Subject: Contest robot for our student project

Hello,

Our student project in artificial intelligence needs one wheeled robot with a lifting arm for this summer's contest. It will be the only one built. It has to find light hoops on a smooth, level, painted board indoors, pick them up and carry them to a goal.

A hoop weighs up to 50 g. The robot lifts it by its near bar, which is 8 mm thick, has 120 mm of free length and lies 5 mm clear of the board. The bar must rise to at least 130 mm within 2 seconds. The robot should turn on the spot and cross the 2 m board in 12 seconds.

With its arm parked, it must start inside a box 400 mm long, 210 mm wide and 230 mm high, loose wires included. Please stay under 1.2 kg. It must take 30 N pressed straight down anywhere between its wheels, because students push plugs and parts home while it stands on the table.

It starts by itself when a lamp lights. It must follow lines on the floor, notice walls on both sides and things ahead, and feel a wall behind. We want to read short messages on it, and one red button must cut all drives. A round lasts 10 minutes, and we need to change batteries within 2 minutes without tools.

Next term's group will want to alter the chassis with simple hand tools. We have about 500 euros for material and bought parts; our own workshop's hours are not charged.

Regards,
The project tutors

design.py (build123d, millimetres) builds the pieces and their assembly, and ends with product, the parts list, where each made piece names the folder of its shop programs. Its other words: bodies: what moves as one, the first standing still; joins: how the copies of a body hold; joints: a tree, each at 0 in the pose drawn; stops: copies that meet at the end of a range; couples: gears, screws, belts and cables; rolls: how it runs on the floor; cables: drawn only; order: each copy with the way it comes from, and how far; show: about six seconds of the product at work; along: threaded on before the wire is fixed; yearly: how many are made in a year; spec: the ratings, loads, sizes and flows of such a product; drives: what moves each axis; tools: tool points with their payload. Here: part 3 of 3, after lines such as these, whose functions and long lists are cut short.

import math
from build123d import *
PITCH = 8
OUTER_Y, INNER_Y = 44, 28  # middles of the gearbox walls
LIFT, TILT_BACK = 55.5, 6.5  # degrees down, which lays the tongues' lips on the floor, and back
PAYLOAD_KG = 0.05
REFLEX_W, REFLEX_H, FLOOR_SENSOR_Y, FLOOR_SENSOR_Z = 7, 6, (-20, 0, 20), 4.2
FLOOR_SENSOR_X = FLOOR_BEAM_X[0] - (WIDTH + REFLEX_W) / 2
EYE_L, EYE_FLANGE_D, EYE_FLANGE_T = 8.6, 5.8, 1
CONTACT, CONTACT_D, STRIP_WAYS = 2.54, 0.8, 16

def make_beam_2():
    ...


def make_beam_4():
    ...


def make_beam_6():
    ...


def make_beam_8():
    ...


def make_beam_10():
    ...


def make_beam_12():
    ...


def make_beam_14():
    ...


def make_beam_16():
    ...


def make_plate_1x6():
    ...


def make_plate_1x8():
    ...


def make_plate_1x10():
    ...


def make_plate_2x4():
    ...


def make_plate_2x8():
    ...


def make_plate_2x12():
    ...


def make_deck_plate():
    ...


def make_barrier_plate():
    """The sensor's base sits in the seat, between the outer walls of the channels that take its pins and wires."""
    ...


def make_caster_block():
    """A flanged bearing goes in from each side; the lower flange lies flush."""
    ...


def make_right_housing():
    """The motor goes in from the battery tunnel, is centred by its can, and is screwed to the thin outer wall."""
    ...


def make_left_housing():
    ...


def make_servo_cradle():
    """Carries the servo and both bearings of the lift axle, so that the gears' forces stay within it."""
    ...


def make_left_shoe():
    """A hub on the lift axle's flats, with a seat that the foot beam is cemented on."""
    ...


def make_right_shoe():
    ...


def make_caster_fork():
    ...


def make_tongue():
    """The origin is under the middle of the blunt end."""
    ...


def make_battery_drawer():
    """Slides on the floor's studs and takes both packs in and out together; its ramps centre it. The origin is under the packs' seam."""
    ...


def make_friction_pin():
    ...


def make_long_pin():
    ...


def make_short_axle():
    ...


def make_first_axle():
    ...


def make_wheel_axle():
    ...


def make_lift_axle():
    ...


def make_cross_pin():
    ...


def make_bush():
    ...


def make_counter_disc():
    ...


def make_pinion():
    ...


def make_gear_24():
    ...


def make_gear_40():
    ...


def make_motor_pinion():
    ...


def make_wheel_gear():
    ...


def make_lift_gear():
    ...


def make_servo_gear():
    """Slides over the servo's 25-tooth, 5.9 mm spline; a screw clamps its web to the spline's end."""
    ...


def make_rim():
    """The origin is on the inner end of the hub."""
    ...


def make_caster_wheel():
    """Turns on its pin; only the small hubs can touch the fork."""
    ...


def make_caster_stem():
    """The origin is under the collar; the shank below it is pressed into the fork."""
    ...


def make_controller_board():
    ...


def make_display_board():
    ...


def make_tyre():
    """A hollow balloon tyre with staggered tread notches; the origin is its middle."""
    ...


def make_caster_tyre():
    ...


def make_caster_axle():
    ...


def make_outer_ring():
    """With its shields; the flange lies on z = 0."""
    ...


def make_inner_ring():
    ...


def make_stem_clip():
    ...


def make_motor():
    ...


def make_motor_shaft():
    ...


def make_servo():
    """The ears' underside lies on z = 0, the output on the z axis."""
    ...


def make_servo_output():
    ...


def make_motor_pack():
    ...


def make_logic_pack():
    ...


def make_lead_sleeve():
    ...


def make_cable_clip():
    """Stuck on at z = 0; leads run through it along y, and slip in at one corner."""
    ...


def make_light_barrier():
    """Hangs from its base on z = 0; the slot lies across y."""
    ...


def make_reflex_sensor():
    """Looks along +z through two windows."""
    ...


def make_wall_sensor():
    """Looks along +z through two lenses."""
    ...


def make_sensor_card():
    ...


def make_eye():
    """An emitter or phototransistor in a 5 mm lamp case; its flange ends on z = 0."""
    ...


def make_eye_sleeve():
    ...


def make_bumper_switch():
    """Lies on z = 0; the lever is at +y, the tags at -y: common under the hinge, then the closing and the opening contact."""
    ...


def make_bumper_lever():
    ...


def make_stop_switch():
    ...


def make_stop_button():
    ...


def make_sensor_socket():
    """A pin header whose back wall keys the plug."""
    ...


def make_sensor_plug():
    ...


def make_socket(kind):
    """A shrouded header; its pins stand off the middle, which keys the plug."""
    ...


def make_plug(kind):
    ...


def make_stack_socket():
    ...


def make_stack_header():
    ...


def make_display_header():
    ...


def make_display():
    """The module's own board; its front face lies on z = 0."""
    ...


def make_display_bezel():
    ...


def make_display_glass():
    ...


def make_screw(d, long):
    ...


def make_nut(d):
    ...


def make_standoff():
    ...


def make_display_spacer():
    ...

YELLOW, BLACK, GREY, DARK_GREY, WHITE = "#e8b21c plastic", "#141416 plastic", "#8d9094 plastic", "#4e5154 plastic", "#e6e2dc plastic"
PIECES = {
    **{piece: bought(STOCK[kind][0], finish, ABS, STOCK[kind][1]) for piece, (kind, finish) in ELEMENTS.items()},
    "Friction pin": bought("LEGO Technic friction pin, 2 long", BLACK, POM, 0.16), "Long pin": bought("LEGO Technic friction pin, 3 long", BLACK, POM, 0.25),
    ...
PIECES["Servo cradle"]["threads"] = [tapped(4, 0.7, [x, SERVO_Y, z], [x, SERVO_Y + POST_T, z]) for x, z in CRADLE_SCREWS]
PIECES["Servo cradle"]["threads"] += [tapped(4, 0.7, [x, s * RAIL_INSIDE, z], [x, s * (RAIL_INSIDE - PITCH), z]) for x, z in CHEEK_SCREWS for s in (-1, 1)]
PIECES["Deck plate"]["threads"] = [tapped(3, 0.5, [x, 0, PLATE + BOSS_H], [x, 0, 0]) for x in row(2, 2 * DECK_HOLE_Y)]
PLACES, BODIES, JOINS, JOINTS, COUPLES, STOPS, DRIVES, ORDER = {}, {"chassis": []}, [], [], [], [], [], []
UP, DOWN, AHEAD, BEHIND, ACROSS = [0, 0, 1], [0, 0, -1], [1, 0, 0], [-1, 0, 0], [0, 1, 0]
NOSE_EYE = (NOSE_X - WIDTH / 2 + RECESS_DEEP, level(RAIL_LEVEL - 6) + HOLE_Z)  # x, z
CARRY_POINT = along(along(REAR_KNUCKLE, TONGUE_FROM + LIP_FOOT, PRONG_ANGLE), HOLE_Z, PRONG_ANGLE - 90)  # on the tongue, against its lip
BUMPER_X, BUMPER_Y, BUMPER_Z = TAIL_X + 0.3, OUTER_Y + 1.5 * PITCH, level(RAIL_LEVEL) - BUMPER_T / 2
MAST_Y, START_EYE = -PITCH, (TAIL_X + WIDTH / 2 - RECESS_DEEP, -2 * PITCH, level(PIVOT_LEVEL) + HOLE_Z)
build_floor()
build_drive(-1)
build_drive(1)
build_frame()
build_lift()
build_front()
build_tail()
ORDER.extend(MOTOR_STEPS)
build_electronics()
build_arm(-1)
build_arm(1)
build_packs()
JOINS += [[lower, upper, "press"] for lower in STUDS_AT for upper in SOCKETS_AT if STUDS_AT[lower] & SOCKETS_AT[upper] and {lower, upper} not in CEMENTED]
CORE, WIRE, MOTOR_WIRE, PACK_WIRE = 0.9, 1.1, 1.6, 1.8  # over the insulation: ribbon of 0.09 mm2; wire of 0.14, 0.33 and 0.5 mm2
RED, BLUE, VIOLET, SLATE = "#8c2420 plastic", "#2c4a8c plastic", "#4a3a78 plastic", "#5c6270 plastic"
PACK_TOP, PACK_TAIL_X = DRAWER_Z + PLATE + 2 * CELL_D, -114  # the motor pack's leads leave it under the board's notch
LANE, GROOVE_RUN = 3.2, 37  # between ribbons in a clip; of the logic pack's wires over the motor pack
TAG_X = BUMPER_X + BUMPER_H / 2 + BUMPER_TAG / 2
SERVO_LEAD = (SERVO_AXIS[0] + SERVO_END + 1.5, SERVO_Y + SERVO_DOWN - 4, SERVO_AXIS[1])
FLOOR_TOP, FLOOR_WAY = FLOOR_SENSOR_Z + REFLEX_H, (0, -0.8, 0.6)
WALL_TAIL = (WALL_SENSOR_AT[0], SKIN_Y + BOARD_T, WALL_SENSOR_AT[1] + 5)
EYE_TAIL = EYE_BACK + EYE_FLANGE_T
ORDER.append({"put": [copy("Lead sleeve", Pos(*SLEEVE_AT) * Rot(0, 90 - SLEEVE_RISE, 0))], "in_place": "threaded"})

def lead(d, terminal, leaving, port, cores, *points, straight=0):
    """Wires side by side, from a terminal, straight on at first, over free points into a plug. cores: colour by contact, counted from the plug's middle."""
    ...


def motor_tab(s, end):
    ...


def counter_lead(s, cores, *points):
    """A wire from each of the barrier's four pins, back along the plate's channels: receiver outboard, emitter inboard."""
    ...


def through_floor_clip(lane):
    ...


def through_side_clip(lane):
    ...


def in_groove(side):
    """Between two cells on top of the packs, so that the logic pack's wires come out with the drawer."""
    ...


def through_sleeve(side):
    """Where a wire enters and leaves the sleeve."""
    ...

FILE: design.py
# Rails:
#   VM, 7.2 V, 2 A: motor pack, "motor pack" port, resettable fuse with a diode that trips it if the pack is reversed, IRF4905 switch, both L293D bridges.
#     The red stop switch carries only that transistor's gate current, under 1 mA; opened, it cuts all three drives.
#   +6 V, 1.5 A: MIC29152 low-drop regulator from VM, for the servo.
#   +5 V, 0.5 A: logic pack, "logic pack" port, resettable fuse, main switch, LF50; processor, display and sensors.
# Outputs:
#   left and right motor (0.47 A at a stall): one 0.6 A half of the first L293D each, on the two black wires of their ports.
#   servo (0.85 A at a stall, with its own driver and potentiometer): pulse from the timer, +6 V and ground in the lead of the "servo" port.
#   the emitters of nose and wall sensors: switched by a BC327, so that a reading in the dark can be taken from one in their light.
# Inputs, each with a pull-up that suits its sensor, on the lead of the port of its name:
#   left and right counter (signal, emitter, two grounds): timer inputs. Left and right bumper (common and closing contact): digital inputs.
#   three floor and two wall sensors (signal, emitter, ground), the nose pair (two wires each) and the start light (two wires): analogue inputs.
# The start and stop buttons and the knob sit on the display board and reach the processor through the stack header.
CABLES = [
    *lead(PACK_WIRE, (PACK_TAIL_X - 1, 0, PACK_TOP), UP, "motor pack", {-0.5: RED}, (-116, 1, 67), (-117, 7, 84), (-118, 22, 94), (-116, 40, 97), (-113, 51, 94)),
    *lead(PACK_WIRE, (PACK_TAIL_X + 1, 0, PACK_TOP), UP, "motor pack", {0.5: BLACK}, (-114, 1, 67), (-116, 6, 86), (-118, 21, 96), (-114, 40, 99), (-109, 51, 95)),
    *lead(WIRE, in_groove(1), BEHIND, "logic pack", {-0.5: RED}, (-112, 8, 56), (-111, 7, 68), (-105, 11, 88), (-100, 30, 94), (-99, 50, 88), straight=GROOVE_RUN),
    *lead(WIRE, in_groove(-1), BEHIND, "logic pack", {0.5: BLACK}, (-112, 6, 56), (-111, 5, 68), (-104, 10, 88), (-98, 30, 94), (-97, 50, 88), straight=GROOVE_RUN),
    *lead(MOTOR_WIRE, motor_tab(1, -1), [0, -1, 0], "left motor", {-0.5: BLACK},
          (-34, 17, 36), (-14, 19, 37), (-3, 24, 49), (-4, 29, 68), (-6, 32, 92), (-14, 37, 105), (-30, 41, 115), (-52, 45, 121), (-66, 48, 115), (-77, 53, 96)),
    *lead(MOTOR_WIRE, motor_tab(1, 1), [0, -1, 0], "left motor", {0.5: BLACK},
          (-18, 17, 34), (-5, 22, 38), (0, 26, 49), (-3, 31, 68), (-6, 34, 92), (-14, 39, 105), (-30, 43, 115), (-52, 47, 121), (-66, 51, 114), (-75, 53, 96)),
    *lead(MOTOR_WIRE, motor_tab(-1, -1), [0, 1, 0], "right motor", {-0.5: BLACK},
          (-34, -17, 36), (-14, -19, 37), (-3, -24, 49), (-5, -23, 72), (-9, -13, 96), (-25, 9, 114), (-52, 38, 118), (-66, 45, 113), (-77, 45, 95)),
    *lead(MOTOR_WIRE, motor_tab(-1, 1), [0, 1, 0], "right motor", {0.5: BLACK},
          (-18, -17, 34), (-5, -22, 38), (0, -26, 49), (-4, -25, 72), (-9, -15, 97), (-26, 7, 114), (-52, 35, 118), (-65, 43, 112), (-75, 45, 95)),
    *lead(CORE, SERVO_LEAD, AHEAD, "servo", {-1: SLATE, 0: RED, 1: BLACK},
          (43, 15, 72), (37, 14, 80), (18, 11, 80), (-2, 4, 83), (-7, -20, 93), (-12, -38, 96), (-18, -44, 90)),
    *counter_lead(-1, [(-1, SLATE), (1, BLACK), (0, BLUE), (1, BLACK)], (-85, -38, 60), (-84, -48, 62), (-83, -59, 63), (-75, -68, 70), (-69, -68, 89), (-62, -60, 92)),
    *counter_lead(1, [(-1, VIOLET), (1, BLACK), (0, BLUE), (1, BLACK)], (-85, 24, 58), (-84, 10, 61), (-84, -30, 62), (-85, -57, 61), (-88, -67, 71), (-80, -54, 91), (-58, -47, 96)),
    *lead(CORE, (FLOOR_SENSOR_X, FLOOR_SENSOR_Y[0], FLOOR_TOP), FLOOR_WAY, "right floor", {-1: RED, 0: RED, 1: BLACK},
          (-37, -25, 12), (-43, -33, 10), through_floor_clip(-1), (-46, -52, 10), (-62, -63, 10), (-63, -68, 25), (-40, -65, 30), (-25, -61, 33), through_side_clip(-1), (-2, -61, 35), (10, -65, 54), (2, -64, 67), (-20, -69, 74), (-40, -64, 93), (-47, -58, 91)),
    *lead(CORE, (FLOOR_SENSOR_X, FLOOR_SENSOR_Y[1], FLOOR_TOP), FLOOR_WAY, "middle floor", {-1: RED, 0: RED, 1: BLACK},
          (-37, -5, 12), (-41, -11, 10), (-46, -20, 9), through_floor_clip(0), (-50, -52, 9), (-64, -63, 13), (-65, -67, 26), (-40, -66, 34), (-26, -61, 36), through_side_clip(0), (-4, -61, 40), (7, -67, 53), (1, -67, 65), (-19, -66, 73), (-29, -68, 90), (-36, -60, 92)),
    *lead(CORE, (FLOOR_SENSOR_X, FLOOR_SENSOR_Y[2], FLOOR_TOP), FLOOR_WAY, "left floor", {-1: RED, 0: RED, 1: BLACK},
          (-37, 15, 12), (-41, 9, 10), (-49, -4, 9), through_floor_clip(1), (-53, -51, 10), (-66, -63, 13), (-66, -68, 27), (-40, -65, 37), (-26, -60, 40), through_side_clip(1), (-4, -59, 42), (2, -64, 52), (-2, -62, 64), (-13, -66, 73), (-19, -70, 89), (-26, -60, 93)),
    *lead(CORE, (WALL_TAIL[0], -WALL_TAIL[1], WALL_TAIL[2]), [0, -1, 0], "right wall", {-1: RED, 0: RED, 1: BLACK},
          (37, -68, 48), (49, -66, 48), (48, -61, 62), (30, -61, 68), (7, -62, 68), (-7, -74, 75), (-15, -67, 95)),
    *lead(CORE, WALL_TAIL, ACROSS, "left wall", {-1: VIOLET, 0: BLUE, 1: BLACK},
          (25, 67, 51), (2, 64, 58), (-10, 60, 67), (-12, 47, 72), (-12, 32, 74), (-9, 10, 80), (-9, -28, 90), (-20, -40, 98), (-28, -44, 94)),
    *lead(CORE, (NOSE_EYE[0] - EYE_TAIL, -PITCH, NOSE_EYE[1]), (-0.6, 0.8, 0), "nose", {-1: VIOLET, 1: BLACK},
          (58, -2, 33), (60, 15, 30), (60, 23, 44), (57, 23, 67), (24, 22, 76), (-3, 12, 84), (-6, -24, 98), (-19, -42, 102), (-36, -45, 95)),
    *lead(CORE, (NOSE_EYE[0] - EYE_FLANGE_T, PITCH, NOSE_EYE[1]), (-0.8, 0.6, 0), "nose", {0: BLUE, 1: BLACK},
          (60, 13, 34), (62, 20, 38), (62, 20, 48), (57, 20, 68), (24, 19, 78), (-2, 9, 86), (-7, -24, 100), (-20, -41, 100), (-34, -44, 94)),
    *lead(WIRE, (TAG_X, -BUMPER_Y, BUMPER_Z), UP, "right bumper", {-1: SLATE},
          (-118, -62, 52), (-125, -70, 53), (-139, -68, 57), (-151, -72, 59), (-154, -80, 48), (-148, -91, 27), (-124, -94, 20), *through_sleeve(1), (-79, -94, 61), (-75, -73, 73), (-73, -63, 91)),
    *lead(WIRE, (TAG_X, 2 * CONTACT - BUMPER_Y, BUMPER_Z), UP, "right bumper", {1: SLATE},
          (-119, -54, 52), (-118, -63, 55), (-125, -71, 56), (-140, -72, 53), (-139, -81, 41), (-125, -91, 36), *through_sleeve(-1), (-76, -96, 51), (-80, -98, 40), (-100, -99, 29), (-89, -95, 13), (-71, -92, 17), (-66, -78, 44), (-70, -69, 75), (-69, -63, 94)),
    *lead(WIRE, (TAG_X, BUMPER_Y, BUMPER_Z), UP, "left bumper", {-1: VIOLET},
          (-117, 62, 55), (-116, 64, 68), (-119, 57, 78), (-116, 44, 85), (-107, 34, 93), (-111, 25, 101), (-121, 14, 96), (-113, -6, 92), (-101, -27, 89), (-88, -38, 87), (-68, -43, 95)),
    *lead(WIRE, (TAG_X, BUMPER_Y - 2 * CONTACT, BUMPER_Z), UP, "left bumper", {1: BLUE},
          (-119, 54, 52), (-116, 63, 58), (-115, 66, 68), (-120, 58, 80), (-117, 44, 87), (-110, 34, 93), (-115, 24, 98), (-124, 14, 94), (-115, -6, 92), (-102, -27, 87), (-88, -41, 87), (-68, -45, 95)),
    *lead(WIRE, (START_EYE[0] + EYE_TAIL, START_EYE[1] + CONTACT / 2, START_EYE[2]), AHEAD, "start light", {-1: SLATE},
          (-110, -14, 91), (-116, -15, 100), (-134, -20, 111), (-156, -26, 117), (-172, -31, 122), (-177, -38, 114), (-164, -44, 103), (-149, -42, 112), (-134, -38, 121), (-121, -34, 116), (-116, -32, 99), (-100, -33, 90), (-80, -42, 92)),
    *lead(WIRE, (START_EYE[0] + EYE_TAIL, START_EYE[1] - CONTACT / 2, START_EYE[2]), AHEAD, "start light", {1: BLUE},
          (-110, -20, 90), (-114, -26, 104), (-123, -33, 117), (-129, -40, 108), (-129, -46, 82), (-121, -50, 73), (-102, -46, 79), (-80, -47, 93)),
]


def copies(piece, shape):
    return [at * shape for at in PLACES[piece]]


if __name__ == "__main__":
    beam_2, beam_4, beam_6, beam_12, beam_14, beam_16 = make_beam_2(), make_beam_4(), make_beam_6(), make_beam_12(), make_beam_14(), make_beam_16()
    plate_1x6, plate_1x10, short_axle, eye = make_plate_1x6(), make_plate_1x10(), make_short_axle(), make_eye()
    assembly = Compound(children=[
        *copies("Front link", beam_16),  # Front link
        *copies("Rear link", beam_16),  # Rear link
        *copies("Prong", beam_16),  # Prong
        *copies("Stay", beam_12),  # Stay
        *copies("Tip plate", plate_1x6),  # Tip plate
        *copies("Tongue", make_tongue()),  # Tongue
        *copies("Pivot beam", beam_2),  # Pivot beam
        *copies("Foot plate", make_plate_1x8()),  # Foot plate
        *copies("Foot beam", make_beam_8()),  # Foot beam
        *copies("Left shoe", make_left_shoe()),  # Left shoe
        *copies("Right shoe", make_right_shoe()),  # Right shoe
        *copies("Side rail", beam_16),  # Side rail
        *copies("Cross beam", beam_12),  # Cross beam
        *copies("Gearbox beam", make_beam_10()),  # Gearbox beam
        *copies("Gearbox plate", plate_1x10),  # Gearbox plate
        *copies("Yellow gearbox plate", plate_1x10),  # Yellow gearbox plate
        *copies("Floor beam", beam_14),  # Floor beam
        *copies("Yellow floor beam", beam_14),  # Yellow floor beam
        *copies("Cross plate", make_plate_2x12()),  # Cross plate
        *copies("Floor plate", make_plate_2x8()),  # Floor plate
        *copies("Deck plate", make_deck_plate()),  # Deck plate
        *copies("Short beam", beam_6),  # Short beam
        *copies("Short plate", plate_1x6),  # Short plate
        *copies("Short yellow beam", beam_6),  # Short yellow beam
        *copies("Short yellow plate", plate_1x6),  # Short yellow plate
        *copies("Rear beam", beam_16),  # Rear beam
        *copies("Bumper beam", beam_2),  # Bumper beam
        *copies("Pack stop", beam_4),  # Pack stop
        *copies("Barrier plate", make_barrier_plate()),  # Barrier plate
        *copies("Nose beam", beam_4),  # Nose beam
        *copies("Cage beam", beam_2),  # Cage beam
        *copies("Locking beam", beam_4),  # Locking beam
        *copies("Nose plate", make_plate_2x4()),  # Nose plate
        *copies("Battery drawer", make_battery_drawer()),  # Battery drawer
        *copies("Left housing", make_left_housing()),  # Left housing
        *copies("Right housing", make_right_housing()),  # Right housing
        *copies("Servo cradle", make_servo_cradle()),  # Servo cradle
        *copies("Caster block", make_caster_block()),  # Caster block
        *copies("Caster fork", make_caster_fork()),  # Caster fork
        *copies("Caster wheel", make_caster_wheel()),  # Caster wheel
        *copies("Caster stem", make_caster_stem()),  # Caster stem
        *copies("Caster axle", make_caster_axle()),  # Caster axle
        *copies("Outer ring", make_outer_ring()),  # Outer ring
        *copies("Inner ring", make_inner_ring()),  # Inner ring
        *copies("Stem clip", make_stem_clip()),  # Stem clip
        *copies("Friction pin", make_friction_pin()),  # Friction pin
        *copies("Long pin", make_long_pin()),  # Long pin
        *copies("Cross pin", make_cross_pin()),  # Cross pin
        *copies("Bush", make_bush()),  # Bush
        *copies("Short axle", short_axle),  # Short axle
        *copies("Second axle", short_axle),  # Second axle
        *copies("First axle", make_first_axle()),  # First axle
        *copies("Wheel axle", make_wheel_axle()),  # Wheel axle
        *copies("Lift axle", make_lift_axle()),  # Lift axle
        *copies("Motor pinion", make_motor_pinion()),  # Motor pinion
        *copies("Pinion", make_pinion()),  # Pinion
        *copies("Gear", make_gear_24()),  # Gear
        *copies("Large gear", make_gear_40()),  # Large gear
        *copies("Wheel gear", make_wheel_gear()),  # Wheel gear
        *copies("Lift gear", make_lift_gear()),  # Lift gear
        *copies("Servo gear", make_servo_gear()),  # Servo gear
        *copies("Counter disc", make_counter_disc()),  # Counter disc
        *copies("Rim", make_rim()),  # Rim
        *copies("Controller board", make_controller_board()),  # Controller board
        *copies("Display board", make_display_board()),  # Display board
        *copies("Tyre", make_tyre()),  # Tyre
        *copies("Caster tyre", make_caster_tyre()),  # Caster tyre
        *copies("Motor", make_motor()),  # Motor
        *copies("Motor shaft", make_motor_shaft()),  # Motor shaft
        *copies("Servo", make_servo()),  # Servo
        *copies("Servo output", make_servo_output()),  # Servo output
        *copies("Motor pack", make_motor_pack()),  # Motor pack
        *copies("Logic pack", make_logic_pack()),  # Logic pack
        *copies("Lead sleeve", make_lead_sleeve()),  # Lead sleeve

        *copies("Cable clip", make_cable_clip()),  # Cable clip
        *copies("Light barrier", make_light_barrier()),  # Light barrier
        *copies("Reflex sensor", make_reflex_sensor()),  # Reflex sensor
        *copies("Wall sensor", make_wall_sensor()),  # Wall sensor
        *copies("Sensor card", make_sensor_card()),  # Sensor card
        *copies("Phototransistor", eye),  # Phototransistor
        *copies("Infrared emitter", eye),  # Infrared emitter
        *copies("Eye sleeve", make_eye_sleeve()),  # Eye sleeve
        *copies("Bumper switch", make_bumper_switch()),  # Bumper switch
        *copies("Bumper lever", make_bumper_lever()),  # Bumper lever
        *copies("Stop switch", make_stop_switch()),  # Stop switch
        *copies("Stop button", make_stop_button()),  # Stop button
        *copies("Sensor socket", make_sensor_socket()),  # Sensor socket
        *copies("Sensor plug", make_sensor_plug()),  # Sensor plug
        *copies("Power socket", make_socket("Power")),  # Power socket
        *copies("Power plug", make_plug("Power")),  # Power plug
        *copies("Logic socket", make_socket("Logic")),  # Logic socket
        *copies("Logic plug", make_plug("Logic")),  # Logic plug
        *copies("Motor socket", make_socket("Motor")),  # Motor socket
        *copies("Motor plug", make_plug("Motor")),  # Motor plug
        *copies("Servo socket", make_socket("Servo")),  # Servo socket
        *copies("Servo plug", make_plug("Servo")),  # Servo plug
        *copies("Stack socket", make_stack_socket()),  # Stack socket
        *copies("Stack header", make_stack_header()),  # Stack header
        *copies("Display header", make_display_header()),  # Display header
        *copies("Display", make_display()),  # Display
        *copies("Display bezel", make_display_bezel()),  # Display bezel
        *copies("Display glass", make_display_glass()),  # Display glass
        *copies("Standoff", make_standoff()),  # Standoff
        *copies("Display spacer", make_display_spacer()),  # Display spacer
        *copies("Motor screw", make_screw(2, 4)),  # Motor screw
        *copies("Gear screw", make_screw(3, 10)),  # Gear screw
        *copies("Display screw", make_screw(2, 10)),  # Display screw
        *copies("Board screw", make_screw(3, 8)),  # Board screw
        *copies("Servo screw", make_screw(4, 12)),  # Servo screw
        *copies("Cradle screw", make_screw(4, 16)),  # Cradle screw
        *copies("Display nut", make_nut(2)),  # Display nut
    ])

product = {
    "name": "Wheeled robot with a two-pronged lifting arm",
    "yearly": 1,  # a one-off student robot
    "pieces": PIECES,
    "bodies": BODIES,
    "joins": JOINS,
    "joints": JOINTS,
    "couples": COUPLES,
    "stops": STOPS,
    "drives": DRIVES,
    "tools": [{"on": "Tongue-1", "at": [CARRY_POINT[0], -OUTER_Y, CARRY_POINT[1]], "payload_kg": PAYLOAD_KG}],  # the load's bar lies behind both lips; all of it is put on one
    "rolls": {"along": AHEAD, "wheels": [["right wheel", "Tyre-1"], ["left wheel", "Tyre-2"], ["caster wheel", "Caster tyre-1"]]},
    "cables": CABLES,
    "order": ORDER,
    "show": [
        {"move": {"roll": 120}, "seconds": 1.2},
        {"move": {"lift": LIFT}, "seconds": 1.4},
        {"move": {"roll": 160}, "seconds": 0.6},
        {"move": {"lift": -TILT_BACK}, "seconds": 1.4},
        {"move": {"roll": 0, "lift": 0}, "seconds": 1.6},
    ],
    "spec": {"grams": 950, "volts": 7.2},
}
